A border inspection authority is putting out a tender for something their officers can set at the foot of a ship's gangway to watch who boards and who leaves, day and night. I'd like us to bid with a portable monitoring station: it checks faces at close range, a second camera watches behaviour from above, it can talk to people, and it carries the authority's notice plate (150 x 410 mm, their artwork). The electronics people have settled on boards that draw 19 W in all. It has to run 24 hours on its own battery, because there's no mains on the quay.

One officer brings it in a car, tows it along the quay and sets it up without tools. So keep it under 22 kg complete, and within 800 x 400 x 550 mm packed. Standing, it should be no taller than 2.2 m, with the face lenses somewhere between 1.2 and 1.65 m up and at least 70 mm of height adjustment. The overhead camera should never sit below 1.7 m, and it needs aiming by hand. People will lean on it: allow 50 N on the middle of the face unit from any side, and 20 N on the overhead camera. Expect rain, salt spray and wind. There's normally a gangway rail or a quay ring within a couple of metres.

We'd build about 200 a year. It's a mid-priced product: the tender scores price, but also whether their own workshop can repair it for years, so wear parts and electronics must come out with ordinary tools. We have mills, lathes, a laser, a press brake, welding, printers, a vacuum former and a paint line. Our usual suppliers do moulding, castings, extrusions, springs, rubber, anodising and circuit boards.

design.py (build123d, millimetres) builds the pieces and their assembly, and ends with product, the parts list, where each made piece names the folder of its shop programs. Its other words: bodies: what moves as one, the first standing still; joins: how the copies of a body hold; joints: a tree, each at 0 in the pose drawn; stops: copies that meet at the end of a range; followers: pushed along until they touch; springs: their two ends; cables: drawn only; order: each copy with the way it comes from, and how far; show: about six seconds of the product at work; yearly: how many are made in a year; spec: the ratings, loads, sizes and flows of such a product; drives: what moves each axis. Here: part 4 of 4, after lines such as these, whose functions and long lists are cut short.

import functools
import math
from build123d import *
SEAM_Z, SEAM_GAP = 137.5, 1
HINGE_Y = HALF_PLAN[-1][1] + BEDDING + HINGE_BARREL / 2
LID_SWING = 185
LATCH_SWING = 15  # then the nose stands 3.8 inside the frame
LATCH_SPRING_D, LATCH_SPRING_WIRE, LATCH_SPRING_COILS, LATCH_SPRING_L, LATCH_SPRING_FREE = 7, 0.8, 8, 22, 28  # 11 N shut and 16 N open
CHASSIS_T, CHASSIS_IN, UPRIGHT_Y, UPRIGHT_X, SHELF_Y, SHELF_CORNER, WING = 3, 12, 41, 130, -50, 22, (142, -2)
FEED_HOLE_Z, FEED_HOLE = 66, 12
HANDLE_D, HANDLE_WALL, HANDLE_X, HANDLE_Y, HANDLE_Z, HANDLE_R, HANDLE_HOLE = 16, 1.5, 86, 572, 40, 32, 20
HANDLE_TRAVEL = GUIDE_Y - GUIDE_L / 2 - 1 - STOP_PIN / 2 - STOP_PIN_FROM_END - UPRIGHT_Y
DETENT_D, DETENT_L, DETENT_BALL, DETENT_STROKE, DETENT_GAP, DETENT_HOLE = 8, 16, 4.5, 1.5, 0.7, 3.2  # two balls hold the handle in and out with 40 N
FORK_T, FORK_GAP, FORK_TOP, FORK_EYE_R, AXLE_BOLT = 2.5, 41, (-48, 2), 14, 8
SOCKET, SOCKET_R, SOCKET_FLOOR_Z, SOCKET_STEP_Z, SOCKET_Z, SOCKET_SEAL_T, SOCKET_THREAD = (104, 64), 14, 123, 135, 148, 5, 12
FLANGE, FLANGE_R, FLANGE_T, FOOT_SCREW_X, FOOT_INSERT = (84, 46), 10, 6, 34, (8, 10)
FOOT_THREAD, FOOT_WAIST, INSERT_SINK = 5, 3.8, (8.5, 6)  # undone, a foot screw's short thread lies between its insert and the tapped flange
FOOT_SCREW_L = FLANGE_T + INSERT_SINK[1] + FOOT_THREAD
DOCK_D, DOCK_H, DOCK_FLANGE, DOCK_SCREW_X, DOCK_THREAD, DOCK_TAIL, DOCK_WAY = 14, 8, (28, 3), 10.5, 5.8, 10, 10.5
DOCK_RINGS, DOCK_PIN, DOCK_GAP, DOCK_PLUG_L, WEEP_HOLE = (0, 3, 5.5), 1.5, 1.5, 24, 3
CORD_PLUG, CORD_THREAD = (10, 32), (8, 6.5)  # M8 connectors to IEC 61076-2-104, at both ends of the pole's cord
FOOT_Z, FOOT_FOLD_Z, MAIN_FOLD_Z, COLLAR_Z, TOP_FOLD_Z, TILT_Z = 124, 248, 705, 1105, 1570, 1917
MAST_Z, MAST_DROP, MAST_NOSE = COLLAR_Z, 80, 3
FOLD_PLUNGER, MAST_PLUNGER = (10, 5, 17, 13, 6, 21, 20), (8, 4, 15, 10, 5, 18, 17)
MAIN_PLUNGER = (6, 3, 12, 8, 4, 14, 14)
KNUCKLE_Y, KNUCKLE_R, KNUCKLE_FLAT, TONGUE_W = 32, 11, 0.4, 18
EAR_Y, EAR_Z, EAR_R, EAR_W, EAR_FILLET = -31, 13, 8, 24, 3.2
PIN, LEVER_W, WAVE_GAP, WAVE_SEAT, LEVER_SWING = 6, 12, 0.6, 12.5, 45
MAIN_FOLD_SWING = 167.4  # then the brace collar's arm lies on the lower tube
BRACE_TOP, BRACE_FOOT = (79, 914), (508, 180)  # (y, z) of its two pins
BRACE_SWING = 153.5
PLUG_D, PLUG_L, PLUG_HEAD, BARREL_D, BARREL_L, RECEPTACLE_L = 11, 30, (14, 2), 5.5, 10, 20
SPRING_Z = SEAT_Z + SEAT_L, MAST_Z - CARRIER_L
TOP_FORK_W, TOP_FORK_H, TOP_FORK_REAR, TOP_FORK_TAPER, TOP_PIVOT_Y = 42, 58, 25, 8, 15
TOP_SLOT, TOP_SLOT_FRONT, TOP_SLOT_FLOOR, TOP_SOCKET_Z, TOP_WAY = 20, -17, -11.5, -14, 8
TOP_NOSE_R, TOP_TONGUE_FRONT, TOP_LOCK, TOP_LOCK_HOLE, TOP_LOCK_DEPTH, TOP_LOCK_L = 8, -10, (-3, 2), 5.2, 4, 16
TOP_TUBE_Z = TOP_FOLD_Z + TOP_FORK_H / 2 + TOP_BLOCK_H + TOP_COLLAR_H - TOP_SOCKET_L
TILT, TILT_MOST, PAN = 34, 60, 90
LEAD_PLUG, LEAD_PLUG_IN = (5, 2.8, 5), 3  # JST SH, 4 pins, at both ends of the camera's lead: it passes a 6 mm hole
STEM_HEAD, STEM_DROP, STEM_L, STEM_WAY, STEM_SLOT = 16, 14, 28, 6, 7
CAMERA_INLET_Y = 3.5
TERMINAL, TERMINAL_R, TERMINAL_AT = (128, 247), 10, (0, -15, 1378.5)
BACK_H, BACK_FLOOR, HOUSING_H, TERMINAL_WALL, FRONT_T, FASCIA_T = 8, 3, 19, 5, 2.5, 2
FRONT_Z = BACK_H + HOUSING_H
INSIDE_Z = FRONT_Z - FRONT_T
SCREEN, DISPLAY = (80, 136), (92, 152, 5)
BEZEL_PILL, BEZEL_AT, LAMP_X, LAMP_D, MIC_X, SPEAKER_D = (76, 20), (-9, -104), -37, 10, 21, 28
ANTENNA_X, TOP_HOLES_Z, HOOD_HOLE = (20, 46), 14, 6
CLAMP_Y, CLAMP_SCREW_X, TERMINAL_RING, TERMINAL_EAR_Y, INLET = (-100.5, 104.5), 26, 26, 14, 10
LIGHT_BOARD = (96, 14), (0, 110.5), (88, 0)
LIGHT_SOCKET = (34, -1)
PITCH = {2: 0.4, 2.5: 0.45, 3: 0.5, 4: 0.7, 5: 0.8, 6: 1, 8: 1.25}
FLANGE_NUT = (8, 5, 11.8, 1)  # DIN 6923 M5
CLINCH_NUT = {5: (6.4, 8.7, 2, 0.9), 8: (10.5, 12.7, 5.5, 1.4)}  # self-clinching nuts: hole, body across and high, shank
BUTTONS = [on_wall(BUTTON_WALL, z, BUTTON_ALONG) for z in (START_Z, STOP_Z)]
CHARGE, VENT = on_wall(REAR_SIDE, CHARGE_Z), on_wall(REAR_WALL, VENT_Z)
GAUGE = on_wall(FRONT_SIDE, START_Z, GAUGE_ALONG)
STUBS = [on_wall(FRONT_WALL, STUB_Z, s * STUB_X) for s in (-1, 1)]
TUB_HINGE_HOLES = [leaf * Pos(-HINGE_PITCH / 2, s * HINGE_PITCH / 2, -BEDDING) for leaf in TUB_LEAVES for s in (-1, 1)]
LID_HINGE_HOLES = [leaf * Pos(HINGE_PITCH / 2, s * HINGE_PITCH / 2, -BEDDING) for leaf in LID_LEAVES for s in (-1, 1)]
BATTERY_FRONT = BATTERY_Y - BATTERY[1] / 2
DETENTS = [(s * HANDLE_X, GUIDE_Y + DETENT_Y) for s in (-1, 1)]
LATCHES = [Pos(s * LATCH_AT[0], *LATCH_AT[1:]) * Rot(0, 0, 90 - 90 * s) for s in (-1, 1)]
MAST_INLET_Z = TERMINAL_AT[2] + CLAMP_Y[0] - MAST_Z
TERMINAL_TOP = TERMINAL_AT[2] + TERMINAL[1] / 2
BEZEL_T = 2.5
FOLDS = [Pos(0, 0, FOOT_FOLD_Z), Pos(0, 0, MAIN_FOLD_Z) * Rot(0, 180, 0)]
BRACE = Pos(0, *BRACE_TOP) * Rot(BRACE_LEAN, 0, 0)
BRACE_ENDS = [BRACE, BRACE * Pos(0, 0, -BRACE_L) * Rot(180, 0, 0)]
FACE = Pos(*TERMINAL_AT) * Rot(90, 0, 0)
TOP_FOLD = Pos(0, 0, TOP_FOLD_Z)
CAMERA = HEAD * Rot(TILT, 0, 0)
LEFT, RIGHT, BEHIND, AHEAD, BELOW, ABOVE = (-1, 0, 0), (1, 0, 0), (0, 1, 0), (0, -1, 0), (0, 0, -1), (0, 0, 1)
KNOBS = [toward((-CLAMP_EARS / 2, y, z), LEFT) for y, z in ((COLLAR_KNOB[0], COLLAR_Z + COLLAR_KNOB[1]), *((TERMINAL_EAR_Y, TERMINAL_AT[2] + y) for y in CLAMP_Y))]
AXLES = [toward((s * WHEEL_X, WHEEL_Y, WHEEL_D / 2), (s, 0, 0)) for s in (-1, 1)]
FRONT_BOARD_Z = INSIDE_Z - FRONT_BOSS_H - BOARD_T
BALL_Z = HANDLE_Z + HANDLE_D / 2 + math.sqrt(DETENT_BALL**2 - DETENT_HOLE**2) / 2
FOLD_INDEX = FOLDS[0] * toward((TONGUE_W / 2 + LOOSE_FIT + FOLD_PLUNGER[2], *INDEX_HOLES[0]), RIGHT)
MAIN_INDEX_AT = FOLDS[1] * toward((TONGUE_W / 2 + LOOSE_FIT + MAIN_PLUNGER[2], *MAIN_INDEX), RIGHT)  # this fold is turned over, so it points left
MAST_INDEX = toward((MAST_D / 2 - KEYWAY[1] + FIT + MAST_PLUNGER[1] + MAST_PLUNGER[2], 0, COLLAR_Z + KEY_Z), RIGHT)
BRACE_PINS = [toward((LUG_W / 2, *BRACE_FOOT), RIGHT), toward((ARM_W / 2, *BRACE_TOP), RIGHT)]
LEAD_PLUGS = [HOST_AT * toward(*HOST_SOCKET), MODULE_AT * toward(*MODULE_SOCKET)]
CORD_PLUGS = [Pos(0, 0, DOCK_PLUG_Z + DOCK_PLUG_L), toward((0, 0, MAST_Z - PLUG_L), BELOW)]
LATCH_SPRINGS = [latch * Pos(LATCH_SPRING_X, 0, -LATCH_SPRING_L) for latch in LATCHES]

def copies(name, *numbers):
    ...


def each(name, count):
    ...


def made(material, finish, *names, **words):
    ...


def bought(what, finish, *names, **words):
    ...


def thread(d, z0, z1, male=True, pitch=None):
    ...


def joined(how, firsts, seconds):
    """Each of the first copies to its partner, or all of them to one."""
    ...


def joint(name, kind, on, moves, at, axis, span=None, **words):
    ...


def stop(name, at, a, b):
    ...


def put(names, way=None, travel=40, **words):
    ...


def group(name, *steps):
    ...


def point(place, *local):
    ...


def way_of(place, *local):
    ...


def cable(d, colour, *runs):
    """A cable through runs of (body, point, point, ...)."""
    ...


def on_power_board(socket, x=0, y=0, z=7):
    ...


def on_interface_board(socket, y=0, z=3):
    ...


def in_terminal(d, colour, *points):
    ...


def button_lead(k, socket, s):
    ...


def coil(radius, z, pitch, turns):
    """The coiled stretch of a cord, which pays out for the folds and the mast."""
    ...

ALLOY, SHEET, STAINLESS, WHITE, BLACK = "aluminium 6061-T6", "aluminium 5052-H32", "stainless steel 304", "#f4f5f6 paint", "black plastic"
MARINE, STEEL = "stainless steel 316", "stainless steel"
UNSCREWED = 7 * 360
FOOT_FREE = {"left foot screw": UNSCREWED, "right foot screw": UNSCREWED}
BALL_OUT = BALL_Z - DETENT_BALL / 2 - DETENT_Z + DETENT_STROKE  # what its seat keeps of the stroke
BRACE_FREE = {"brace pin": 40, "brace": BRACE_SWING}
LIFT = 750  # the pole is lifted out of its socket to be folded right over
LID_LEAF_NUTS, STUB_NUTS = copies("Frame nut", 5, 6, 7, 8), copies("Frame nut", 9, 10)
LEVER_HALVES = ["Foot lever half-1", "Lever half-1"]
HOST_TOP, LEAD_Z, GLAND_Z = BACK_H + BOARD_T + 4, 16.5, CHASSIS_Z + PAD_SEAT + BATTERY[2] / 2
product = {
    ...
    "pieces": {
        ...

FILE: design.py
        **made("acetal (POM)", "#f4f5f6 plastic", "Mast sleeve", "Locating bush"),
        **made("ABS", "dark grey plastic", "Deck", "Camera tray"),
        **made("PA12", "#2b2d30 plastic", "Latch housing", "Latch hook", "Latch cover", "Plug carrier", "Spring seat", "Fold bush"),
        **made("PA12", "#f4f5f6 plastic", "Speaker bezel"),
        **made("PA12", "#f4f5f6 plastic", "Cable hood", flexible=True),
        **made("PA12", WHITE, "Camera housing"),
        **made("acrylic", "#0b0c0e plastic", "Fascia"),
        **made("acrylic", "clear", "Camera window"),
        **made("acrylic", "white plastic", "Light diffuser"),
        **made("FR4", "green", "Power board", "Interface board"),
        **made("FR4", "white", "Light board"),
        **made(ALLOY, "aluminium", "Deck post", "Pole socket", "Drain pipe", "Brace tube", "Brace eye", "Brace plug", "Mast", "Top tube", "Pan stem", "Terminal housing"),
        **made(ALLOY, "#3a3d42 paint", "Terminal back"),
        **made(ALLOY, WHITE, "Foot tube", "Foot flange", "Lower tube", "Upper tube", "Lever half", "Catch half", "Foot lever half", "Foot catch half", "Foot lever", "Fold lever",
               "Brace lug", "Brace collar", "Sign clamp", "Terminal clamp", "Mast collar", "Long knob", "Short knob", "Top fork", "Top knuckle"),
        **bought("ISO10511 M4", STEEL, "Strap nut", "Stop nut", "Sign nut"),
        **bought("serrated flange nut M5, stainless A2, DIN 6923", STEEL, "Guide nut", material=STAINLESS, threads=thread(5, 0, FLANGE_NUT[1], False)),
        **bought("ISO7040 M5", STEEL, "Fork nut"),
        **bought("ISO7040 M6", STEEL, "Foot nut"),
        **bought("ISO7040 M8", STEEL, "Axle nut"),
        **bought("CLINCH M5", STEEL, "Frame nut"),
        **bought("self-clinching nut M8, stainless, for a 10.5 mm hole", STEEL, "Detent nut", material=STAINLESS, threads=thread(DETENT_D, -CLINCH_NUT[DETENT_D][3], CLINCH_NUT[DETENT_D][2], False)),
        **bought("ISO4035 M10x1", STEEL, "Plunger nut"),
        **bought("threaded insert M5 in M8 x 10, self-locking, stainless A4", STEEL, "Foot insert", material=MARINE, threads=thread(FOOT_INSERT[0], 0, FOOT_INSERT[1]) + thread(5, 0, FOOT_INSERT[1], False)),
        **bought("STUD M4x14", STEEL, "Chassis stud", "Sign stud"),
        **bought("STUD M5x16", STEEL, "Guide stud"),
        **bought("threaded stud M5 x 16, stainless A4, for welding", STEEL, "Fork stud", material=MARINE, threads=thread(5, FORK_T, 16)),
        **bought("STANDOFF M3x10", STEEL, "Standoff"),
        **bought("ISO4017 M8x60", STEEL, "Axle bolt"),
        **bought("ISO4762 M3x12", STEEL, "Edge screw"),
        **bought("ISO4762 M4x12", STEEL, "Clamp screw", "Tilt screw"),
        **bought("ISO4762 M5x12", STEEL, "Socket screw"),
        **bought("ISO4762 M5x20", STEEL, "Stub screw", "Collar screw", "Arm screw"),
        **bought("ISO7380 M4x12", STEEL, "Deck screw"),
        **bought("ISO7380 M5x12", STEEL, "Lug screw"),
        **bought("ISO10642 M5x16", STEEL, "Hinge screw"),
        **bought("ISO7045 M2.5x5", STEEL, "Board screw"),
        **bought("ISO7045 M2.5x6", STEEL, "Front board screw"),
        **bought("ISO7045 M3x6", STEEL, "Power board screw"),
        **bought("ISO7045 M3x8", STEEL, "Dock screw"),
        **bought("TAPPING 2.2x6.5", STEEL, "Module screw"),
        **bought("TAPPING 2.2x9.5", "blackened steel", "Window screw"),
        **bought("TAPPING 2.2x9.5", STEEL, "Cover screw"),
        **bought("ISO4026 M3x4", STEEL, "Mast set screw"),
        **bought("ISO4026 M3x5", STEEL, "Pan screw"),
        **bought("ISO4026 M3x8", STEEL, "Dock set screw"),
        **bought("ISO4026 M4x4", STEEL, "Socket set screw"),
        **bought("index plunger M8x1, pin 4, travel 4, no rest position, stainless", STEEL, "Mast plunger body", material=STAINLESS, grams=6, threads=thread(MAST_PLUNGER[0], -1, -MAST_PLUNGER[2], pitch=1)),
        **bought("index plunger M8x1, pin 4, travel 4, no rest position, stainless", BLACK, "Mast plunger", material=STAINLESS, grams=6),
        **bought("index plunger M10x1, pin 5, travel 5, no rest position, stainless", STEEL, "Fold plunger body", material=STAINLESS, grams=10, threads=thread(FOLD_PLUNGER[0], -1, -FOLD_PLUNGER[2])),
        **bought("index plunger M10x1, pin 5, travel 5, no rest position, stainless", BLACK, "Fold plunger", material=STAINLESS, grams=10),
        **bought("index plunger M6x0.75, pin 3, travel 3, no rest position, stainless", STEEL, "Main plunger body", material=STAINLESS, grams=4, threads=thread(MAIN_PLUNGER[0], -1, -MAIN_PLUNGER[2], pitch=0.75)),
        **bought("index plunger M6x0.75, pin 3, travel 3, no rest position, stainless", BLACK, "Main plunger", material=STAINLESS, grams=4),
        **bought("ball plunger M8 x 16, slot, stainless, 15 to 30 N", STEEL, "Detent body", material=STAINLESS, grams=4.8, threads=thread(DETENT_D, -DETENT_L, 0)),
        **bought("ball plunger M8 x 16, slot, stainless, 15 to 30 N", STEEL, "Detent ball", material="stainless steel 420", grams=0.4),
        **bought("blind rivet ISO 15977 4 x 8, aluminium with a steel mandrel", "aluminium", "Tube rivet", material=SHEET, grams=0.7, set=True),
        **bought("ROD M6x32", STEEL, "Knob stud"),
        **bought("ROD M8x36", STEEL, "Brace stud"),
        **bought("ISO2338 4x60", STEEL, "Latch pin"),
        **bought("ISO2338 5x16", STEEL, "Foot key"),
        **bought("ISO2338 6x24", STEEL, "Lever pin", "Catch pin"),
        **bought("ISO2338 6x40", STEEL, "Fold pin", "Top pin"),
        **bought("wave washer 4.3 x 9, light, 60 N at 0.6 mm", STEEL, "Tilt washer"),
        **bought("DIN137 M6", STEEL, "Lever washer", "Top washer"),
        **bought("ORING 26x2", "black rubber", "Fold seal"),
        **bought("ORING 37x2", "black rubber", "Foot seal"),
        **bought("ORING 8.5x2", "black rubber", "Pan seal"),
        **bought("slotted spring pin ISO 8752 4 x 24, heavy duty, 11.24 kN", STEEL, "Handle stop pin"),
        **bought("ball lock pin 6 x 30, button head, stainless, 16 kN double shear", STEEL, "Brace pin"),
        **bought("captive knurled thumb screw M5 x 17, waisted, thread 5 long, head 16 x 18, stainless A4", STEEL, "Foot screw", material=MARINE,
                 threads=thread(5, FOOT_THREAD - FOOT_SCREW_L, -FOOT_SCREW_L)),
        **bought("knurled thumb screw M5 x 20, with collar, head 20 x 11.5", STEEL, "Sign screw", threads=thread(5, 0, -20)),
        **bought("wing screw M5 x 16, DIN 316, stainless", STEEL, "Top lock screw", grams=8, threads=thread(5, 0, -TOP_LOCK_L)),
        **bought("rubber foot 25 x 10 with a bonded stud M6 x 18", "black rubber", "Rubber foot", grams=14, threads=thread(6, 0, 18)),
        **bought("nylon clip-in cable bush 10 x 12 x 8, slit, for 3 mm sheet", BLACK, "Feed bush", material="PA6"),
        **bought("nylon cable grommet bush 6 x 8 x 30, flange 11", BLACK, "Knuckle bush", material="PA6"),
        **bought("double-sided acrylic foam tape 19 x 1, cut 180 long", "grey foam", "Liner tape", material="foam", grams=2.5),
        **bought("lashing strap 25 mm x 3 m, polyester, stainless cam buckle, 250 daN", "black fabric", "Lashing strap", material="fabric", grams=140),
        **bought("flanged rubber lip wiper for a 16 mm rod, 20 mm hole", "black rubber", "Handle wiper", material="rubber EPDM"),
        **bought("rubber sealing grommet for a 4 mm cable, 8 mm hole, 3 mm panel", "black rubber", "Inlet grommet", material="rubber EPDM"),
        **bought("split rubber push-in grommet for a 3 mm cable, 6 mm hole", "black rubber", "Outlet grommet", material="rubber EPDM"),
        **bought("split rubber push-in grommet for a 3 mm cable, 6 mm hole, short", "black rubber", "Camera grommet", material="rubber EPDM"),
        **bought("split rubber push-in grommet for a 3 mm cable, 8 mm hole", "black rubber", "Fork grommet", material="rubber EPDM"),
        **bought("acetal clip-in slide bush 16 x 18 x 12, slit, for 3 mm sheet", "grey plastic", "Handle bush", material="acetal (POM)"),
        **bought("wheel 100 x 32, solid rubber on a nylon centre, bore 12, 70 kg", BLACK, "Wheel centre", material="PA6", grams=87),
        **bought("wheel 100 x 32, solid rubber on a nylon centre, bore 12, 70 kg", "black rubber", "Wheel tread", material="rubber", grams=115),
        **bought("torque hinge 50 x 50, left, 3 N m, for M5", "black paint", "Hinge fixed leaf", material="zinc", grams=71),
        **bought("torque hinge 50 x 50, left, 3 N m, for M5", "black paint", "Hinge moving leaf", material="zinc", grams=49),
        **bought("lithium iron phosphate battery 12.8 V 50 Ah, with protection board and thermistor", "#24508f plastic", "Battery", material="ABS", grams=6000),
        **bought("panel push button 16 mm, momentary, normally open, IP65, 24 V 3 A", STEEL, "Start button body", grams=14, threads=thread(16, 0, -15)),
        **bought("panel push button 16 mm, momentary, normally open, IP65, 24 V 3 A", "#1fa04a plastic", "Start button", material="PC", grams=1),
        **bought("panel push button 16 mm, momentary, normally closed, IP65, 24 V 3 A", STEEL, "Stop button body", grams=14, threads=thread(16, 0, -15)),
        **bought("panel push button 16 mm, momentary, normally closed, IP65, 24 V 3 A", "#d0221c plastic", "Stop button", material="PC", grams=1),
        **bought("GX aviation connector, 16 mm panel socket with cap, 2 pins, 125 V, 7 A", "nickel", "Charge socket", material="zinc", grams=18, threads=thread(16, 0, -12)),
        **bought("battery charge gauge 12 V 0.1 W, IP65, for a 20 mm hole", BLACK, "Charge gauge", material="ABS", grams=12, threads=thread(20, 0, -14)),
        **bought("membrane pressure vent M12 x 1", BLACK, "Case vent", material="PA6", grams=3, threads=thread(12, 0, -10)),
        **bought("membrane pressure vent, push-in, 6 mm", BLACK, "Camera vent", "Terminal vent", material="PA6", grams=0.5),
        **bought("panel nut M10 x 1", "nickel", "Lamp nut", material="brass C360", threads=thread(10, 0, -3, False)),
        **bought("panel nut M12 x 1", BLACK, "Vent nut", material="PA6", threads=thread(12, 0, -3, False)),
        **bought("panel nut M16 x 1", "nickel", "Panel nut", material="brass C360", threads=thread(16, 0, -3, False)),
        **bought("panel nut M20 x 1", BLACK, "Gauge nut", material="PA6", threads=thread(20, 0, -3, False)),
        **bought("spring-pin docking connector, flanged socket with gasket, 3 concentric pads, IP67, 24 V 5 A", BLACK, "Dock socket", material="PA6", grams=8),
        **bought("spring-pin docking connector, potted plug insert 30.7 x 24, 3 pins, M8 socket behind, IP67, 24 V 5 A", BLACK, "Dock plug", material="PA6", grams=22,
                 threads=thread(CORD_THREAD[0], DOCK_PLUG_L, DOCK_PLUG_L - CORD_THREAD[1] - 2, False, 1)),
        **bought("M8 cable plug 10 x 32, 3 pins, moulded on the end of a coiled PUR cord, IP67, 60 V 4 A", BLACK, "Cord plug", material="PA6", grams=6, threads=thread(CORD_THREAD[0], 0, -CORD_THREAD[1], pitch=1)),
        **bought("JST SH plug housing SHR-04V-S, 4 pins, crimped on the end of a coiled USB lead, 50 V 1 A", "white plastic", "Lead plug", material="PA6", grams=0.1),
        **bought("DC barrel socket 5.5 x 2.5, sealed insert 12.7 x 20 with a funnel and a groove, 24 V 5 A", BLACK, "Mast receptacle", material="PA6", grams=5),
        **bought("DC barrel plug 5.5 x 2.5, sealed, with a flange, M8 socket behind, 24 V 5 A", "nickel", "Mast plug", material="PA6", grams=6,
                 threads=thread(CORD_THREAD[0], -PLUG_L, CORD_THREAD[1] + 2 - PLUG_L, False, 1)),
        **bought("touch display 6.2 inch, 600 x 1024, bonded cover glass, 5 V 2 W", "#1f78c8 plastic", "Touch display", material="glass", grams=160),
        **bought("colour and infrared face camera module, 2 MP, USB, 5 V 1 W", "green plastic", "Face camera", material="FR4", grams=6),
        **bought("colour and infrared face camera module, 2 MP, USB, 5 V 1 W", "#1c2430 plastic", "Face lens", material="glass", grams=1),
        **bought("board camera 32 x 32 with M12 lens, 4 MP, USB, 5 V 1.5 W", "green plastic", "Camera module", material="FR4", grams=10),
        **bought("board camera 32 x 32 with M12 lens, 4 MP, USB, 5 V 1.5 W", "#1c2430 plastic", "Camera lens", material="glass", grams=5),
        **bought("face terminal main board 85 x 56, holes 77 x 48, eight cores, USB on wafer sockets 4 high, 5 V 6 W", "green plastic", "Host computer", material="FR4", grams=45),
        **bought("4G data card with SIM holder, USB, 5 V 1.5 W", "green plastic", "Cellular card", material="FR4", grams=12),
        **bought("BeiDou receiver module, USB, 5 V 0.2 W", "green plastic", "BeiDou receiver", material="FR4", grams=7),
        **bought("button antenna for 4G and BeiDou, with coaxial lead, 6 mm stem", "#e8e9eb plastic", "Antenna", material="ABS", grams=5),
        **bought("LED pilot lamp 10 mm, green, IP67, with a seal under its head, 5 V 0.05 W", "#22c060 plastic", "Status lamp", material="PC", grams=3, threads=thread(10, 0, -14)),
        **bought("mylar speaker 28 mm, 8 ohm 1 W, waterproof", BLACK, "Speaker", material="ABS", grams=6),
        **bought("electret microphone 6 x 2.7, waterproof, 2 V", "aluminium", "Microphone", grams=0.3),
        **bought("thermal pad 28 x 28 x 1, 3 W/mK", "grey rubber", "Heat pad", material="silicone", grams=2),
    },
    "bodies": {
        "case": ["Tub-1"],
        "left wheel": ["Wheel centre-1", "Wheel tread-1"],
        "right wheel": ["Wheel centre-2", "Wheel tread-2"],
        "tow handle": ["Tow handle-1", *each("Handle stop pin", 2)],
        "left detent": ["Detent ball-1"],
        "right detent": ["Detent ball-2"],
        "start button": ["Start button-1"],
        "stop button": ["Stop button-1"],
        "left latch": ["Latch hook-1"],
        "right latch": ["Latch hook-2"],
        "lid": ["Lid-1", "Lug seal-1", "Lid frame-1", "Lid liner-1", *each("Liner tape", 2), *each("Lid pad", 2), "Lid seal-1", *each("Hinge moving leaf", 2), *copies("Hinge screw", 5, 6, 7, 8), *LID_LEAF_NUTS, *STUB_NUTS,
                *each("Stand stub", 2), *each("Stub screw", 2), "Brace lug-1", *each("Lug screw", 2)],
        "brace pin": ["Brace pin-1"],
        "left foot screw": ["Foot screw-1"],
        "right foot screw": ["Foot screw-2"],
        "foot": ["Foot tube-1", "Foot flange-1", "Dock plug-1", *each("Dock set screw", 2), "Cord plug-1", "Foot lever half-1", "Fold plunger body-1", "Plunger nut-1", "Lever washer-1", "Lever pin-1", "Fold pin-1", "Fold seal-1", "Fold bush-1", *copies("Tube rivet", 1, 2)],
        "foot lever": ["Foot lever-1"],
        "fold plunger": ["Fold plunger-1"],
        "lower pole": ["Lower tube-1", "Foot catch half-1", "Catch half-1", *each("Catch pin", 2), *copies("Fold bush", 2, 4), *copies("Tube rivet", 3, 4, 5, 6)],
        "upper pole": ["Upper tube-1", "Lever half-1", "Lever washer-2", "Lever pin-2", "Fold pin-2", "Fold seal-2", "Fold bush-3", *copies("Tube rivet", 7, 8),
                       "Brace collar-1", "Arm screw-1", "Spring seat-1", "Mast spring-1", *each("Sign clamp", 2), *each("Sign screw", 2),
                       "Sign carrier-1", *each("Sign stud", 4), *each("Sign nut", 4), "Sign-1", "Mast collar-1", "Mast sleeve-1", "Collar screw-1", "Mast plunger body-1", "Main plunger body-1"],
        "fold lever": ["Fold lever-1"],
        "main plunger": ["Main plunger-1"],
        "top brace pin": ["Brace pin-2"],
        "brace": [*each("Brace eye", 2), *each("Brace tube", 2), *each("Brace plug", 2), "Brace stud-1"],  # one half unscrews from the stud for packing
        "mast knob": ["Long knob-1", "Knob stud-1"],
        "mast plunger": ["Mast plunger-1"],
        "plug carrier": ["Plug carrier-1", "Mast plug-1", "Cord plug-2"],

        # The terminal's knobs only clamp it in its one place
        "mast": ["Mast-1", "Mast receptacle-1", *each("Mast set screw", 2), "Locating bush-1", *each("Terminal clamp", 2), "Long knob-2", "Short knob-1", *copies("Knob stud", 2, 3), *each("Clamp screw", 4),
                 "Terminal back-1", "Terminal vent-1", "Terminal gasket-1", "Terminal housing-1", *each("Edge screw", 10), "Fascia-1", "Light diffuser-1", "Speaker bezel-1", "Status lamp-1", "Lamp nut-1",
                 "Speaker-1", "Microphone-1", "Touch display-1", "Light board-1", "Face camera-1", *each("Face lens", 2), *each("Front board screw", 4), "Interface board-1", "Heat pad-1",
                 "Host computer-1", "Lead plug-1", "Cellular card-1", "BeiDou receiver-1", *each("Board screw", 12), *each("Antenna", 2), "Inlet grommet-1", "Outlet grommet-1", "Cable hood-1", "Top fork-1", "Fork grommet-1", "Top pin-1", "Socket set screw-1"],
        "top lock screw": ["Top lock screw-1"],
        "top pole": ["Top knuckle-1", "Knuckle bush-1", "Top washer-1", "Socket set screw-2", "Top tube-1"],
        "pan stem": ["Pan stem-1", "Pan seal-1", "Pan screw-1", *each("Tilt washer", 2), *each("Tilt screw", 2)],
        "camera": ["Camera housing-1", "Camera grommet-1", "Camera module-1", "Camera lens-1", "Lead plug-2", *each("Module screw", 4), "Camera gasket-1", "Camera window-1", *each("Window screw", 4), "Camera vent-1"],
    },
    "joins": [
        *joined("press", [*each("Chassis stud", 12), *each("Guide stud", 4), *each("Standoff", 4)], ["Chassis-1"]),
        ["Feed bush-1", "Chassis-1", "snap"],
        *joined("weld", each("Fork stud", 8), [f"{side} cheek-{k}" for k in (1, 2) for side in ("Left", "Left", "Right", "Right")]),
        *joined("press", each("Frame nut", 10), 4 * ["Tub frame-1"] + 6 * ["Lid frame-1"]),
        *joined("snap", each("Handle bush", 4), 2 * each("Handle guide", 2)),
        *joined("press", each("Detent nut", 2), each("Handle guide", 2)),
        ["Foot key-1", "Pole socket-1", "press"],
        *joined("press", each("Handle stop pin", 2), ["Tow handle-1"]),
        *joined("press", each("Latch pin", 2), each("Latch housing", 2)),
        # Both frames are bonded with an unbroken bead of sealant that fills their reliefs; the studs and screws through the shells are bedded in it too.
        # The case keeps out rain and splashes, but doesn't float: the latches' slots are open from below.
        *joined("glue", ["Tub frame-1", *each("Latch housing", 2), *each("Handle wiper", 2)], ["Tub-1"]),
        *joined("glue", ["Lid-1", "Lid seal-1"], ["Lid frame-1"]),
        *joined("glue", ["Lug seal-1", *each("Liner tape", 2)], ["Lid-1"]),
        *joined("glue", ["Lid frame-1", *each("Liner tape", 2), *each("Lid pad", 2)], ["Lid liner-1"]),
        *joined("glue", 2 * each("Drain pipe", 2), 2 * ["Pole socket-1"] + 2 * ["Tub-1"]),
        ["Socket seal-1", "Pole socket-1", "glue"],
        # The O-rings of the faces that part are stretched into their grooves, on a film of silicone adhesive
        *joined("glue", ["Foot seal-1", *each("Fold seal", 2)], ["Pole socket-1", *LEVER_HALVES]),
        ["Battery pad-1", "Chassis-1", "glue"],
        *joined("glue", [*each("Storage insert", 2), "Camera tray-1", "Deck pad-1"], ["Deck-1"]),
        *joined("rests", ["Pole mat-1", *each("Lashing strap", 2)], ["Deck-1"]),
        ["Foot flange-1", "Foot tube-1", "weld"],
        ["Foot lever half-1", "Foot tube-1", "glue"],
        *joined("glue", ["Foot catch half-1", "Catch half-1"], ["Lower tube-1"]),
        ["Lever half-1", "Upper tube-1", "glue"],
        *joined("stake", each("Tube rivet", 8), 2 * ["Foot tube-1"] + 4 * ["Lower tube-1"] + 2 * ["Upper tube-1"]),
        *joined("press", each("Lever pin", 2) + each("Fold pin", 2), 2 * LEVER_HALVES),
        *joined("press", each("Catch pin", 2), ["Foot catch half-1", "Catch half-1"]),
        *joined("glue", each("Fold bush", 4), ["Foot lever half-1", "Foot catch half-1", "Lever half-1", "Catch half-1"]),
        *joined("clamp", ["Brace collar-1", *each("Sign clamp", 2), "Mast collar-1"], ["Upper tube-1"]),
        *joined("glue", each("Brace eye", 2) + each("Brace plug", 2), 2 * each("Brace tube", 2)),
        *joined("press", each("Sign stud", 4), ["Sign carrier-1"]),
        ["Sign-1", "Sign carrier-1", "glue"],
        ["Mast sleeve-1", "Mast collar-1", "clamp"],
        ["Mast plug-1", "Plug carrier-1", "glue"],
        *joined("glue", each("Knob stud", 3), [*each("Long knob", 2), "Short knob-1"]),
        *joined("clamp", each("Terminal clamp", 2), ["Mast-1"]),
        ["Top fork-1", "Mast-1", "glue"],
        ["Cable hood-1", "Mast-1", "clamp"],
        *joined("press", ["Outlet grommet-1", "Fork grommet-1", "Camera grommet-1"], ["Terminal housing-1", "Top fork-1", "Camera housing-1"]),
        *joined("press", each("Lead plug", 2), ["Host computer-1", "Camera module-1"]),
        *joined("glue", ["Fascia-1", "Light diffuser-1", "Speaker bezel-1", "Speaker-1", "Microphone-1", "Touch display-1", *each("Antenna", 2)], ["Terminal housing-1"]),
        *joined("glue", ["Heat pad-1", "Inlet grommet-1", "Terminal vent-1"], ["Terminal back-1"]),
        ["Camera lens-1", "Camera module-1", "glue"],
        ["Top pin-1", "Top fork-1", "press"],
        *joined("glue", ["Top tube-1", "Knuckle bush-1"], ["Top knuckle-1"]),
        ["Camera vent-1", "Camera housing-1", "glue"],
        *joined("glue", each("Face lens", 2), ["Terminal housing-1"]),
        *joined("glue", each("Clamp screw", 4), ["Terminal back-1"]),
        *joined("glue", ["Pan screw-1", *each("Tilt screw", 2)], ["Pan stem-1"]),
        ["Mast plunger body-1", "Mast collar-1", "glue"],
        ["Main plunger body-1", "Lever half-1", "glue"],
        *joined("glue", each("Detent body", 2), each("Detent nut", 2)),
        ["Brace stud-1", "Brace plug-1", "glue"],
    ],
    "joints": [
        *[joint(side + " wheel", "hinge", "case", side + " wheel", axle.position, RIGHT) for side, axle in zip(("left", "right"), AXLES)],
        joint("tow handle", "slide", "case", "tow handle", (0, HANDLE_Y, HANDLE_Z), BEHIND, (0, HANDLE_TRAVEL), holds_by=["Detent ball-1", "Tow handle-1"]),
        *[joint(side + " detent", "slide", "case", side + " detent", (x, y, BALL_Z), ABOVE, (-BALL_OUT, DETENT_STROKE - BALL_OUT)) for side, (x, y) in zip(("left", "right"), DETENTS)],
        *[joint(name, "slide", "case", name, point(place, 0, 0, 8), way_of(place, *BELOW), (0, 2.5), holds_by="hand") for name, place in zip(("start button", "stop button"), BUTTONS)],
        *[joint(side + " latch", "hinge", "case", side + " latch", latch.position, way_of(latch, *AHEAD), (0, LATCH_SWING), holds_by="hand") for side, latch in zip(("left", "right"), LATCHES)],
        joint("lid", "hinge", "case", "lid", (0, HINGE_Y, SEAM_Z), LEFT, (0, LID_SWING), holds_by=["Hinge fixed leaf-1", "Hinge moving leaf-1"],
              after={"left latch": LATCH_SWING, "right latch": LATCH_SWING, **BRACE_FREE, **FOOT_FREE, "pole plug": LIFT}),
        *[joint(name, "slide", on, name, place.position, RIGHT, (0, 40), comes_out=True) for name, on, place in zip(("brace pin", "top brace pin"), ("lid", "upper pole"), BRACE_PINS)],
        # The foot screws come off the thread of their inserts, but are captive in the flange, and go with the pole
        *[joint(side + " foot screw", "screw", "case", side + " foot screw", (s * FOOT_SCREW_X, 0, SOCKET_Z), ABOVE, (0, UNSCREWED), pitch=PITCH[5], comes_out=True) for side, s in (("left", -1), ("right", 1))],
        joint("pole plug", "slide", "case", "foot", (0, 0, SOCKET_Z), ABOVE, (0, LIFT), comes_out=True, holds_by="hand", after={**BRACE_FREE, **FOOT_FREE}),
        joint("foot lever", "hinge", "foot", "foot lever", point(FOLDS[0], 0, EAR_Y, -EAR_Z), RIGHT, (0, LEVER_SWING), holds_by=["Lever washer-1", "Foot lever-1"]),
        joint("fold plunger", "slide", "foot", "fold plunger", FOLD_INDEX.position, RIGHT, (0, FOLD_PLUNGER[1]), holds_by="hand"),  # snaps in at both ends of J1
        joint("main plunger", "slide", "upper pole", "main plunger", MAIN_INDEX_AT.position, LEFT, (0, MAIN_PLUNGER[1]), holds_by="hand"),  # snaps in when J2 is upright
        joint("J1 foot fold", "hinge", "foot", "lower pole", (0, KNUCKLE_Y, FOOT_FOLD_Z), LEFT, (0, 90), holds_by=["Foot lever-1", "Catch pin-1"], after={"foot lever": LEVER_SWING, "fold plunger": FOLD_PLUNGER[1], **BRACE_FREE}),
        joint("J2 main fold", "hinge", "lower pole", "upper pole", (0, KNUCKLE_Y, MAIN_FOLD_Z), LEFT, (0, MAIN_FOLD_SWING), holds_by=["Fold lever-1", "Catch pin-2"], after={"fold lever": LEVER_SWING, "main plunger": MAIN_PLUNGER[1], **BRACE_FREE, **FOOT_FREE, "pole plug": LIFT}),
        joint("fold lever", "hinge", "upper pole", "fold lever", point(FOLDS[1], 0, EAR_Y, -EAR_Z), LEFT, (0, LEVER_SWING), holds_by=["Lever washer-2", "Fold lever-1"]),
        joint("brace", "hinge", "upper pole", "brace", (0, *BRACE_TOP), RIGHT, (0, BRACE_SWING), holds_by="hand", after={"brace pin": 40}),
        joint("mast knob", "screw", "upper pole", "mast knob", KNOBS[0].position, LEFT, (0, 3600), pitch=PITCH[6], comes_out=True),
        joint("mast plunger", "slide", "upper pole", "mast plunger", MAST_INDEX.position, RIGHT, (0, MAST_PLUNGER[1]), holds_by="hand"),
        # The mast stands on the plug carrier, and takes it down against the spring; from its highest setting, with the plunger pulled, it lifts off the plug
        joint("J3 mast slide", "slide", "upper pole", "plug carrier", (0, 0, COLLAR_Z), ABOVE, (-MAST_DROP, 0), holds_by=["Mast sleeve-1", "Mast-1"], after={"mast knob": 720}),
        joint("mast plug", "slide", "plug carrier", "mast", (0, 0, COLLAR_Z), ABOVE, (0, 150), comes_out=True, holds_by="hand", after={"mast knob": 720, "mast plunger": MAST_PLUNGER[1]}),
        joint("top lock screw", "screw", "mast", "top lock screw", point(TOP_FOLD, -TOP_FORK_W / 2, *TOP_LOCK), LEFT, (0, 7200), pitch=PITCH[5], comes_out=True),
        joint("J4 top fold", "hinge", "mast", "top pole", (0, TOP_PIVOT_Y, TOP_FOLD_Z), LEFT, (0, 180), holds_by=["Top washer-1", "Top fork-1"], after={"top lock screw": 2160}),  # erect, the lock screw's tip holds it
        joint("J5 pan", "hinge", "top pole", "pan stem", (0, 0, TILT_Z - STEM_DROP), ABOVE, (-PAN, PAN), holds_by=["Pan seal-1", "Top tube-1"]),
        joint("J5 tilt", "hinge", "pan stem", "camera", (0, 0, TILT_Z), RIGHT, (-TILT, TILT_MOST - TILT), holds_by=["Tilt washer-1", "Camera housing-1"]),
    ],
    "drives": [],
    "followers": [{"joint": side + " detent", "between": [f"Detent ball-{k}", "Tow handle-1"], "toward": -1} for k, side in ((1, "left"), (2, "right"))],
    "stops": [
        stop("tow handle", 0, "Tow handle-1", "Chassis-1"), stop("tow handle", HANDLE_TRAVEL, "Handle stop pin-1", "Handle bush-1"),
        *[stop(side + " latch", at, f"Latch hook-{k}", f"{other}-{k}") for k, side in ((1, "left"), (2, "right")) for at, other in ((0, "Latch housing"), (LATCH_SWING, "Latch cover"))],
        stop("lid", 0, "Lid seal-1", "Tub frame-1"),
        stop("pole plug", 0, "Foot flange-1", "Pole socket-1"),
        stop("brace pin", 0, "Brace pin-1", "Brace lug-1"), stop("top brace pin", 0, "Brace pin-2", "Brace collar-1"),
        stop("foot lever", 0, "Foot lever-1", "Catch pin-1"), stop("foot lever", LEVER_SWING, "Foot lever-1", "Foot lever half-1"),
        stop("fold lever", 0, "Fold lever-1", "Catch pin-2"), stop("fold lever", LEVER_SWING, "Fold lever-1", "Lever half-1"),
        *[stop("J1 foot fold", at, "Foot catch half-1", "Foot lever half-1") for at in (0, 90)],
        stop("J2 main fold", 0, "Lever half-1", "Catch half-1"), stop("J2 main fold", MAIN_FOLD_SWING, "Brace collar-1", "Lower tube-1"),
        stop("brace", 0, "Brace eye-2", "Brace lug-1"),
        stop("J3 mast slide", -MAST_DROP, "Mast-1", "Mast plunger-1"), stop("J3 mast slide", 0, "Plug carrier-1", "Mast sleeve-1"),
        stop("mast plug", 0, "Mast-1", "Plug carrier-1"),
        *[stop("J4 top fold", at, "Top knuckle-1", "Top fork-1") for at in (0, 180)],
        *[stop("J5 pan", at, "Pan screw-1", "Top tube-1") for at in (-PAN, PAN)],
        *[stop("J5 tilt", at, "Camera housing-1", "Pan stem-1") for at in (-TILT, TILT_MOST - TILT)],
    ],
    "springs": [{"copy": "Mast spring-1", "from": ["upper pole", [0, 0, SPRING_Z[0]]], "to": ["plug carrier", [0, 0, SPRING_Z[1]]]},
                *({"copy": f"Latch spring-{k}", "from": ["case", point(place, 0, 0, 0)], "to": [side + " latch", point(place, 0, 0, LATCH_SPRING_L)]}
                  for k, side, place in zip((1, 2), ("left", "right"), LATCH_SPRINGS))],
    # Rails. 12.8 V, 15 A fuse: battery to the power board, which also takes the charge socket (14.6 V, 5 A) through a diode.
    # 12.8 V, 5 A fuse, 1.5 A in use: the board's relay, set by the green button (0.5 A fuse) and dropped by the red one, feeds gauge, dock, pole lead and mast lead.
    # It holds itself through the dock's third pad, which the pole's plug bridges to plus: with the pole out it drops, and the pads are dead.
    # 5 V, 3 A: the converter on the interface board feeds host, status lamp and speaker amplifier; the host's wafer sockets feed, by USB,
    # display, face camera, top camera, cellular card and BeiDou receiver. The host switches the fill light (12.8 V, 0.1 A) by a transistor
    # on the interface board, which also passes on the microphone and a tenth of the battery's voltage, for a warning by radio.
    # No two leads of the interface board have the same plug: JST PH of 2 pins for the supply and 9 for the host; JST GH of 2 for the fill light,
    # 3 for the status lamp, 4 for the speaker and 5 for the microphone, each wired on pins 1 and 2.
    # No axis has a motor, so there is no emergency stop.
    # The pole's cord and the camera's lead are bought as harnesses with a plug at each end, which passes every hole on its way.
    "cables": [
        *[cable(3.5, colour, ("case", (2.5 * s, BATTERY_FRONT - 6, GLAND_Z), (2.5 * s, 157, GLAND_Z - 2), on_power_board("battery", 2.5 * s, 14, 9), on_power_board("battery", 2.5 * s, 3, 5))) for s, colour in ((-1, "red"), (1, "black"))],
        *[button_lead(k, socket, s) for k, socket in enumerate(("start", "stop")) for s in (-1, 1)],
        *[cable(2.5, colour, ("case", point(CHARGE, 3 * s, 0, -16), point(CHARGE, 3 * s, 0, -24), (130, 400, 72 + 1.5 * s), (130, 300, 50 + 1.5 * s), (130, 200, 50 + 1.5 * s), (105, 135, 66 + 1.5 * s), (75, 114 + 2 * s, 62), on_power_board("charge", 0, 2 * s, 20), on_power_board("charge", 0, 2 * s))) for s, colour in ((-1, "red"), (1, "black"))],
        *[cable(1.5, colour, ("case", point(GAUGE, 1.3 * s, 0, -20), point(GAUGE, 1.3 * s, 0, -24), (146, 38 + 1.3 * s, 84), (136, 50 + 1.3 * s, 74), (70, 58 + 1.3 * s, 70), on_power_board("gauge", 1.3 * s, 0, 22), on_power_board("gauge", 1.3 * s))) for s, colour in ((-1, "red"), (1, "black"))],
        *[cable(d, colour, ("case", on_power_board("feed", 5 * s, -3, 5), on_power_board("feed", 5 * s, -12, 12), (2.6 * s, 54, 60), (2.6 * s, UPRIGHT_Y + 4, FEED_HOLE_Z), (2.6 * s, UPRIGHT_Y - 8, FEED_HOLE_Z), (2.6 * s, 10, 72), (2.6 * s, 0, 88), (2.6 * s, 0, SOCKET_FLOOR_Z - DOCK_H)))
          for s, d, colour in ((-1, 2.8, "red"), (0, 1.8, "yellow"), (1, 2.8, "black"))],
        cable(4, "black", ("foot", point(CORD_PLUGS[0], 0, 0, CORD_PLUG[1]), (0, 0, FOOT_FOLD_Z - 12)), ("lower pole", (0, 0, FOOT_FOLD_Z + 12), *coil(12, 400, 12, 12), (0, 0, MAIN_FOLD_Z - 12)),
              ("upper pole", (0, 0, MAIN_FOLD_Z + 12), (0, 0, 800)), ("plug carrier", *(point(CORD_PLUGS[1], 0, 0, k * CORD_PLUG[1]) for k in (2, 1)))),
        cable(4, "black", ("mast", (0, 0, MAST_Z + RECEPTACLE_L), (0, 4, MAST_Z + MAST_INLET_Z - 30), (0, 4, MAST_Z + MAST_INLET_Z - 11), (0, -6, MAST_Z + MAST_INLET_Z), (0, -10, MAST_Z + MAST_INLET_Z), point(FACE, 0, CLAMP_Y[0], -1), point(FACE, 0, CLAMP_Y[0], 4), point(FACE, 0, CLAMP_Y[0] + 10, 13), point(FACE, *on_interface_board("feed", -3)))),
        in_terminal(2.5, "grey", on_interface_board("host", 3), (2, -12, 15), (6, 6, LEAD_Z), (3, 22, 15), (0, 29.5, HOST_TOP - 2)),
        in_terminal(1.5, "black", (-24, 17, HOST_TOP - 2.5), (-24, 23, HOST_TOP - 1.5), (-24, 29.5, HOST_TOP - 2)),
        in_terminal(1.5, "black", (26, 14, HOST_TOP - 2.5), (25, 22, HOST_TOP - 1.5), (24, 29.5, HOST_TOP - 2)),
        in_terminal(0.5, "orange", (12, 34.5, HOST_TOP - 1), (12, 40, HOST_TOP + 1), (12, 50, 17.5), (12, 62, INSIDE_Z - DISPLAY[2])),
        in_terminal(1.5, "black", (-12, 82.5, HOST_TOP - 2), (-12, 87, HOST_TOP), (-10, 89, 17), (-6, 89, FRONT_BOARD_Z - 1.5)),
        in_terminal(2, "white", on_interface_board("light", 3), (33, -16, 14), (48, 2, 16), (50, 56, 15), (48, 90, 15), (40, 102, 16), (LIGHT_SOCKET[0], LIGHT_BOARD[1][1] - 3, FRONT_BOARD_Z - 1.5)),
        in_terminal(2, "grey", on_interface_board("speaker", -3), (-15, -86, 14), (-12, -95, 17), (-9, -99, INSIDE_Z - 3.1)),
        in_terminal(2, "grey", on_interface_board("lamp", -3), (-32, -86, 10), (-36, -96, 9), (LAMP_X, -103, 11), (LAMP_X, BEZEL_AT[1], FRONT_Z + BEZEL_T - 14)),
        in_terminal(1.5, "grey", on_interface_board("microphone", -3), (20, -88, 13), (MIC_X, -100, 16), (MIC_X, BEZEL_AT[1], 21), (MIC_X, BEZEL_AT[1], FRONT_Z - 2.7)),
        in_terminal(1.2, "black", (-14, 17, HOST_TOP - 2), (-13, 26, LEAD_Z), (18, 72, LEAD_Z), (ANTENNA_X[0], 100, TOP_HOLES_Z), (ANTENNA_X[0], TERMINAL[1] / 2 - TERMINAL_WALL, TOP_HOLES_Z)),
        in_terminal(1.2, "black", (34, 14, HOST_TOP - 2), (35, 26, 14), (44, 60, 14), (ANTENNA_X[1] - 1, 100, 12), (ANTENNA_X[1], TERMINAL[1] / 2 - TERMINAL_WALL, TOP_HOLES_Z)),
        cable(3, "black", ("mast", point(LEAD_PLUGS[0], 0, 0, LEAD_PLUG[2]), *(point(FACE, 0, y, z) for y, z in ((98, 12), (TERMINAL[1] / 2 - 8, TOP_HOLES_Z), (TERMINAL[1] / 2 + 1, TOP_HOLES_Z))),
                           (0, -18, TERMINAL_TOP + 12), (0, -6, TERMINAL_TOP + 24), (0, 0, TERMINAL_TOP + 40), (0, 0, TOP_FOLD_Z + TOP_SLOT_FLOOR - 2)),
              ("top pole", (0, 0, TOP_FOLD_Z + 12), (0, 0, TOP_TUBE_Z + 5), *coil(4.2, TOP_TUBE_Z + 35, 28, 7)),
              ("pan stem", (0, 0, TILT_Z - STEM_DROP - STEM_L - 4), (0, 0, TILT_Z - 6)), ("camera", *(point(CAMERA, 0, CAMERA_INLET_Y, z) for z in (8, 13)), point(CAMERA, 0, 2, 22), point(LEAD_PLUGS[1], 0, 0, LEAD_PLUG[2]))),
    ],
    "order": [
        put("Tub-1"),
        group("chassis", put("Chassis-1"), put(each("Chassis stud", 12) + each("Guide stud", 4) + each("Standoff", 4), BELOW, 20), put("Feed bush-1", BEHIND, 10),
              put("Pole socket-1", ABOVE), put("Foot key-1", BEHIND, 20), put(each("Foot insert", 2), ABOVE, 20), put(each("Socket screw", 4), BELOW, 20), put(["Socket seal-1", "Foot seal-1"], ABOVE, 20)),
        put("@chassis", ABOVE, 130),
        put(each("Rubber foot", 6), BELOW, 25), put(each("Foot nut", 6), ABOVE, 20), put(each("Drain pipe", 2), BELOW, 115), put("Dock socket-1", ABOVE), put(each("Dock screw", 2), ABOVE),
        *[step for k, out in ((1, LEFT), (2, RIGHT)) for step in (
            group(f"wheel {k}", put([f"Wheel centre-{k}", f"Wheel tread-{k}"]), put(f"Axle sleeve-{k}", out, 45)),
            *[group(f"{side} cheek {k}", put(f"{side} cheek-{k}"), put(copies("Fork stud", n - 1, n), BELOW, 20)) for side, n in (("Left", 4 * k - 2), ("Right", 4 * k))],
            group(f"fork {k}", put(f"@Left cheek {k}"), put(f"@wheel {k}", RIGHT, 45), put(f"@Right cheek {k}", RIGHT, 45),
                  put(f"Axle bolt-{k}", out, 65), put(f"Axle nut-{k}", [-v for v in out], 20)),
            put(f"@fork {k}", BELOW, 125))],
        put(each("Fork nut", 8), ABOVE, 15),
        put("Charge gauge-1", way_of(GAUGE)), put("Gauge nut-1", way_of(GAUGE, *BELOW), 20),
        *[step for k, name in ((2, "Stop button"), (1, "Start button")) for step in (
            put(f"Panel nut-{k}", path=[way_of(BUTTONS[k - 1], 0, 0, -5), [0, 0, 100]]), put([f"{name} body-1", f"{name}-1"], way_of(BUTTONS[k - 1])))],
        put("Charge socket-1", way_of(CHARGE)), put("Panel nut-3", way_of(CHARGE, *BELOW), 20), put("Case vent-1", way_of(VENT)), put("Vent nut-1", way_of(VENT, *BELOW), 15),
        *[step for k in (1, 2) for step in (group(f"guide {k}", put(f"Handle guide-{k}"), put(f"Detent nut-{k}", BELOW, 10)), put(f"@guide {k}", ABOVE, 130))],
        put(each("Guide nut", 4), ABOVE, 12), put(copies("Handle bush", 1, 2), AHEAD, 15),
        *[put(f"Handle bush-{k}", path=[[0, 13, 0], [30 * inward[0], 0, 0], [0, 0, 120]]) for k, inward in ((3, RIGHT), (4, LEFT))],
        put("Battery pad-1", ABOVE, 130), put("Battery stop-1", ABOVE, 130), put("Battery-1", ABOVE, 130), put(each("Stop nut", 2), ABOVE, 12),
        put(each("Battery strap", 2), ABOVE, 130), put(each("Strap nut", 4), ABOVE, 10),
        put(each("Handle wiper", 2), BEHIND, 12), put("Tow handle-1", BEHIND, 500), put(each("Handle stop pin", 2), ABOVE, 30),
        *[put([f"Detent body-{k}", f"Detent ball-{k}"], ABOVE, 20) for k in (1, 2)],
        put("Power board-1", ABOVE, 130), put(each("Power board screw", 4), ABOVE, 15),
        group("tub frame", put("Tub frame-1"), put(each("Frame nut", 4), way_of(TUB_HINGE_HOLES[0], *BELOW), 8)),
        put("Latch housing-1", LEFT), put("Latch housing-2", RIGHT), put("@tub frame", ABOVE),
        *[step for k, inward in ((1, RIGHT), (2, LEFT)) for step in (
            put(f"Latch hook-{k}", inward, 36), put(f"Latch pin-{k}", path=[[0, -65, 0], [30 * inward[0], 0, 0], [0, 0, 60]]),
            group(f"latch cover {k}", put(f"Latch cover-{k}"), put(f"Latch spring-{k}", ABOVE, 35)), put(f"@latch cover {k}", inward, 15),
            put(copies("Cover screw", *range(4 * k - 3, 4 * k + 1)), inward, 20))],
        put(each("Deck post", 6), ABOVE, 130),
        group("deck", put("Deck-1"), put("Camera tray-1", ABOVE, 30), put("Deck pad-1", BELOW, 10)),
        put("@deck", ABOVE, 100), put(each("Deck screw", 6), ABOVE, 20), put(each("Storage insert", 2), ABOVE, 70), put(["Pole mat-1", *each("Lashing strap", 2)], ABOVE, 90),
        group("lid frame", put("Lid frame-1"), put(LID_LEAF_NUTS, way_of(LID_HINGE_HOLES[0], *BELOW), 8), put(STUB_NUTS, way_of(STUBS[0], *BELOW), 8)),
        group("lid", put("Lid-1"), put("Lug seal-1", BELOW, 35), put(each("Liner tape", 2), BELOW, 45), put("Lid liner-1", BELOW, 45), put(each("Lid pad", 2), BELOW, 40), put("@lid frame", BELOW, 30), put("Brace lug-1", ABOVE), put(each("Lug screw", 2), BELOW, 20), put("Lid seal-1", BELOW, 10),
              put(each("Stand stub", 2), way_of(STUBS[0]), 10), put(each("Stub screw", 2), way_of(STUBS[0]), 60)),
        put("@lid", ABOVE, 30),  # its frame swings the hooks aside
        *[put([f"Hinge fixed leaf-{k}", f"Hinge moving leaf-{k}"], BEHIND, 15) for k in (1, 2)],
        put(each("Hinge screw", 4), way_of(TUB_HINGE_HOLES[0]), 20), put(copies("Hinge screw", 5, 6, 7, 8), way_of(LID_HINGE_HOLES[0]), 20),
        *[group(f"fold {k}", put(LEVER_HALVES[k - 1]), put(f"Fold seal-{k}", way_of(fold), 5), put(catch, way_of(fold)), put(f"Fold pin-{k}", RIGHT, 45),
                put(lever_name, AHEAD), put(f"Lever washer-{k}", AHEAD, 25), put(f"Lever pin-{k}", RIGHT, 30), put(f"Catch pin-{k}", RIGHT, 30),
                put(f"Fold bush-{2 * k - 1}", way_of(fold, *BELOW), 30), put(f"Fold bush-{2 * k}", way_of(fold), 30))
          for k, fold, catch, lever_name in zip((1, 2), FOLDS, ("Foot catch half-1", "Catch half-1"), ("Foot lever-1", "Fold lever-1"))],
        # The cord is drawn through the riveted pole by its plug, which is screwed into the dock's plug below the foot
        group("dock plug", put("Dock plug-1"), put("Cord plug-1", ABOVE, 10)),
        group("pole", put("Foot tube-1"), put("Foot flange-1", BELOW), put("@fold 1", ABOVE), put("Lower tube-1", ABOVE), put("@fold 2", ABOVE), put("Upper tube-1", ABOVE),
              put(copies("Tube rivet", 1, 3, 5, 7), LEFT, 15), put(copies("Tube rivet", 2, 4, 6, 8), RIGHT, 15),
              put("@dock plug", BELOW, 70), put("Dock set screw-1", AHEAD, 10), put("Dock set screw-2", BEHIND, 10)),
        put("@pole", ABOVE, 80), put(each("Foot screw", 2), ABOVE),
        group("fold plunger", put(["Fold plunger body-1", "Fold plunger-1"]), put("Plunger nut-1", LEFT, 25)), put("@fold plunger", RIGHT, 25),
        put(["Main plunger body-1", "Main plunger-1"], LEFT, 25),
        put("Brace collar-1", ABOVE, 220), put("Arm screw-1", RIGHT),
        # The second eye is bonded once the halves are screwed tight, so that both eyes stand in one plane
        *[group(f"brace half {k}", put(f"Brace tube-{k}"), put(f"Brace eye-{k}", way_of(end), 30), put(f"Brace plug-{k}", way_of(end, *BELOW), 30)) for k, end in zip((1, 2), BRACE_ENDS)],
        group("brace", put("@brace half 1"), put("Brace stud-1", way_of(BRACE, *BELOW), 25), put("@brace half 2", way_of(BRACE, *BELOW), 25)),
        put("@brace", way_of(BRACE, *BEHIND), 45), put(each("Brace pin", 2), RIGHT),
        group("sign", put("Sign carrier-1"), put(each("Sign stud", 4), AHEAD, 20), put(each("Sign clamp", 2), BEHIND, 20), put(each("Sign nut", 4), BEHIND, 10), put("Sign-1", AHEAD, 10)),
        put("@sign", ABOVE, 140), put(each("Sign screw", 2), LEFT, 30),
        # The cord's upper plug is drawn through seat and spring, and screwed into the mast's plug above the tube
        group("plug carrier", put("Plug carrier-1"), put("Mast plug-1", ABOVE, 35), put("Cord plug-2", BELOW, 10)),
        put("Spring seat-1", ABOVE, 390), put("Mast spring-1", ABOVE, 380), put("@plug carrier", ABOVE, 70),
        put("Mast collar-1", ABOVE, 30), put("Mast sleeve-1", ABOVE, 60), put("Collar screw-1", LEFT, 30),
        *[group(f"knob {k}", put(name), put(f"Knob stud-{k}", RIGHT, 15)) for k, name in enumerate([*each("Long knob", 2), "Short knob-1"], 1)],
        put("@knob 1", LEFT, 25),
        group("terminal back", put("Terminal back-1"), put(["Heat pad-1", "Inlet grommet-1"], AHEAD, 10), put("Terminal vent-1", BEHIND, 10),
              put(["Interface board-1", "Host computer-1", "Cellular card-1", "BeiDou receiver-1"], AHEAD, 15), put(each("Board screw", 12), AHEAD, 10), put("Terminal gasket-1", AHEAD, 10)),
        group("terminal front", put("Terminal housing-1"), put(["Touch display-1", "Speaker-1", "Light board-1"], BEHIND, 25), put(["Face camera-1", *each("Face lens", 2)], BEHIND, 25),
              put(each("Front board screw", 4), BEHIND, 20), put("Microphone-1", AHEAD, 10), put("Fascia-1", AHEAD, 10), put(["Light diffuser-1", "Speaker bezel-1"], AHEAD, 10),
              put("Status lamp-1", AHEAD, 20), put("Lamp nut-1", BEHIND, 20), put(each("Antenna", 2), ABOVE, 10)),
        group("camera", put("Camera housing-1"), put("Camera vent-1", way_of(CAMERA), 10)),
        group("camera module", put(["Camera module-1", "Camera lens-1"]), put("Lead plug-2", way_of(LEAD_PLUGS[1]), 5)),
        # The camera's lead is laid in the top tube with its coil before the stem goes in, and its ends are drawn out through knuckle and stem
        group("pan stem", put("Pan stem-1"), put("Pan seal-1", BELOW, 15)),
        group("top pole", put("Top knuckle-1"), put("Knuckle bush-1", ABOVE, 65), put("Top washer-1", RIGHT, 10), put("Top tube-1", ABOVE), put("Socket set screw-2", BEHIND, 10), put("@pan stem", ABOVE), put("Pan screw-1", BEHIND, 10), put("@camera", ABOVE, 30),
              *[put(f"{name}-{k}", out, 30) for name in ("Tilt washer", "Tilt screw") for k, out in ((1, LEFT), (2, RIGHT))]),
        # The supply lead is drawn out of the mast, through bush and back, before its contacts go into their plug. The camera's lead goes down through the fork, out of the mast's window and into
        # the terminal's front. Both are plugged in, and the split grommets put round them, while terminal and camera are still open; the hood clips on last.
        group("mast", put("Mast-1"), put("Mast receptacle-1", BELOW, 25), put("Mast set screw-1", AHEAD, 10), put("Mast set screw-2", BEHIND, 10), put("Terminal clamp-1", BELOW, 190), put("Terminal clamp-2", ABOVE, 90), put("Locating bush-1", AHEAD, 12),
              put("@terminal back", AHEAD, 15), put(each("Clamp screw", 4), BEHIND, 15), put("@knob 2", LEFT, 25), put("@knob 3", LEFT, 25),
              put("Top fork-1", ABOVE, 20), put("Socket set screw-1", BEHIND, 10), put("Fork grommet-1", ABOVE, 50), put("@top pole", ABOVE), put("Top pin-1", RIGHT, 45), put("Top lock screw-1", LEFT, 20),
              put("Lead plug-1", way_of(LEAD_PLUGS[0]), 5), put("@terminal front", AHEAD, 20), put(each("Edge screw", 10), BEHIND, 20), put("Outlet grommet-1", ABOVE, 10),
              put("Camera grommet-1", path=[way_of(CAMERA, 0, 0, 5), way_of(CAMERA, 0, -45, 0)]), put("@camera module", way_of(CAMERA, *AHEAD), 30), put(each("Module screw", 4), way_of(CAMERA, *AHEAD), 30),
              *[put(names, way_of(CAMERA, *AHEAD), 15) for names in ("Camera gasket-1", "Camera window-1", each("Window screw", 4))], put("Cable hood-1", AHEAD, 45)),
        put("@mast", ABOVE, 80), put(["Mast plunger body-1", "Mast plunger-1"], RIGHT, 20),
    ],
    "show": [
        {"move": {"start button": 2.5}, "seconds": 0.2},
        {"light": True, "move": {"start button": 0, "J5 pan": -70, "J5 tilt": 15}, "seconds": 0.8},
        {"move": {"J5 pan": 70, "J5 tilt": -25}, "seconds": 1.2},
        {"move": {"J5 pan": 0, "J5 tilt": 0, "top lock screw": 2160, "mast knob": 720, "brace pin": 40}, "seconds": 0.5},
        {"move": {"J3 mast slide": -MAST_DROP}, "seconds": 0.5},
        {"move": {"J3 mast slide": 0}, "seconds": 0.5},
        {"light": False, "move": {"J4 top fold": 180, "foot lever": LEVER_SWING, "fold lever": LEVER_SWING}, "seconds": 1},
        {"move": {"brace": 100, "tow handle": HANDLE_TRAVEL, "fold plunger": FOLD_PLUNGER[1], "main plunger": MAIN_PLUNGER[1]}, "seconds": 0.8},
        {"move": {"J2 main fold": 40, "J1 foot fold": 20, "brace": 140}, "seconds": 1.4},
    ],
    "spec": {"grams": 19000, "volts": 12.8, "watts": 19, "run_hours": 24,
             "loads": [*({"joint": name, "newton_metres": torque} for name, torque in (("J1 foot fold", 50), ("J2 main fold", 40), ("J4 top fold", 8))),
                       # guyed by its two lashing straps, one to each side; standing free, the case lifts at about 42 N from the front and 21 N from the side
                       {"on": "Terminal housing-1", "newtons": 50, "way": list(BEHIND), "at": point(FACE, 0, 0, FRONT_Z)}]},
}
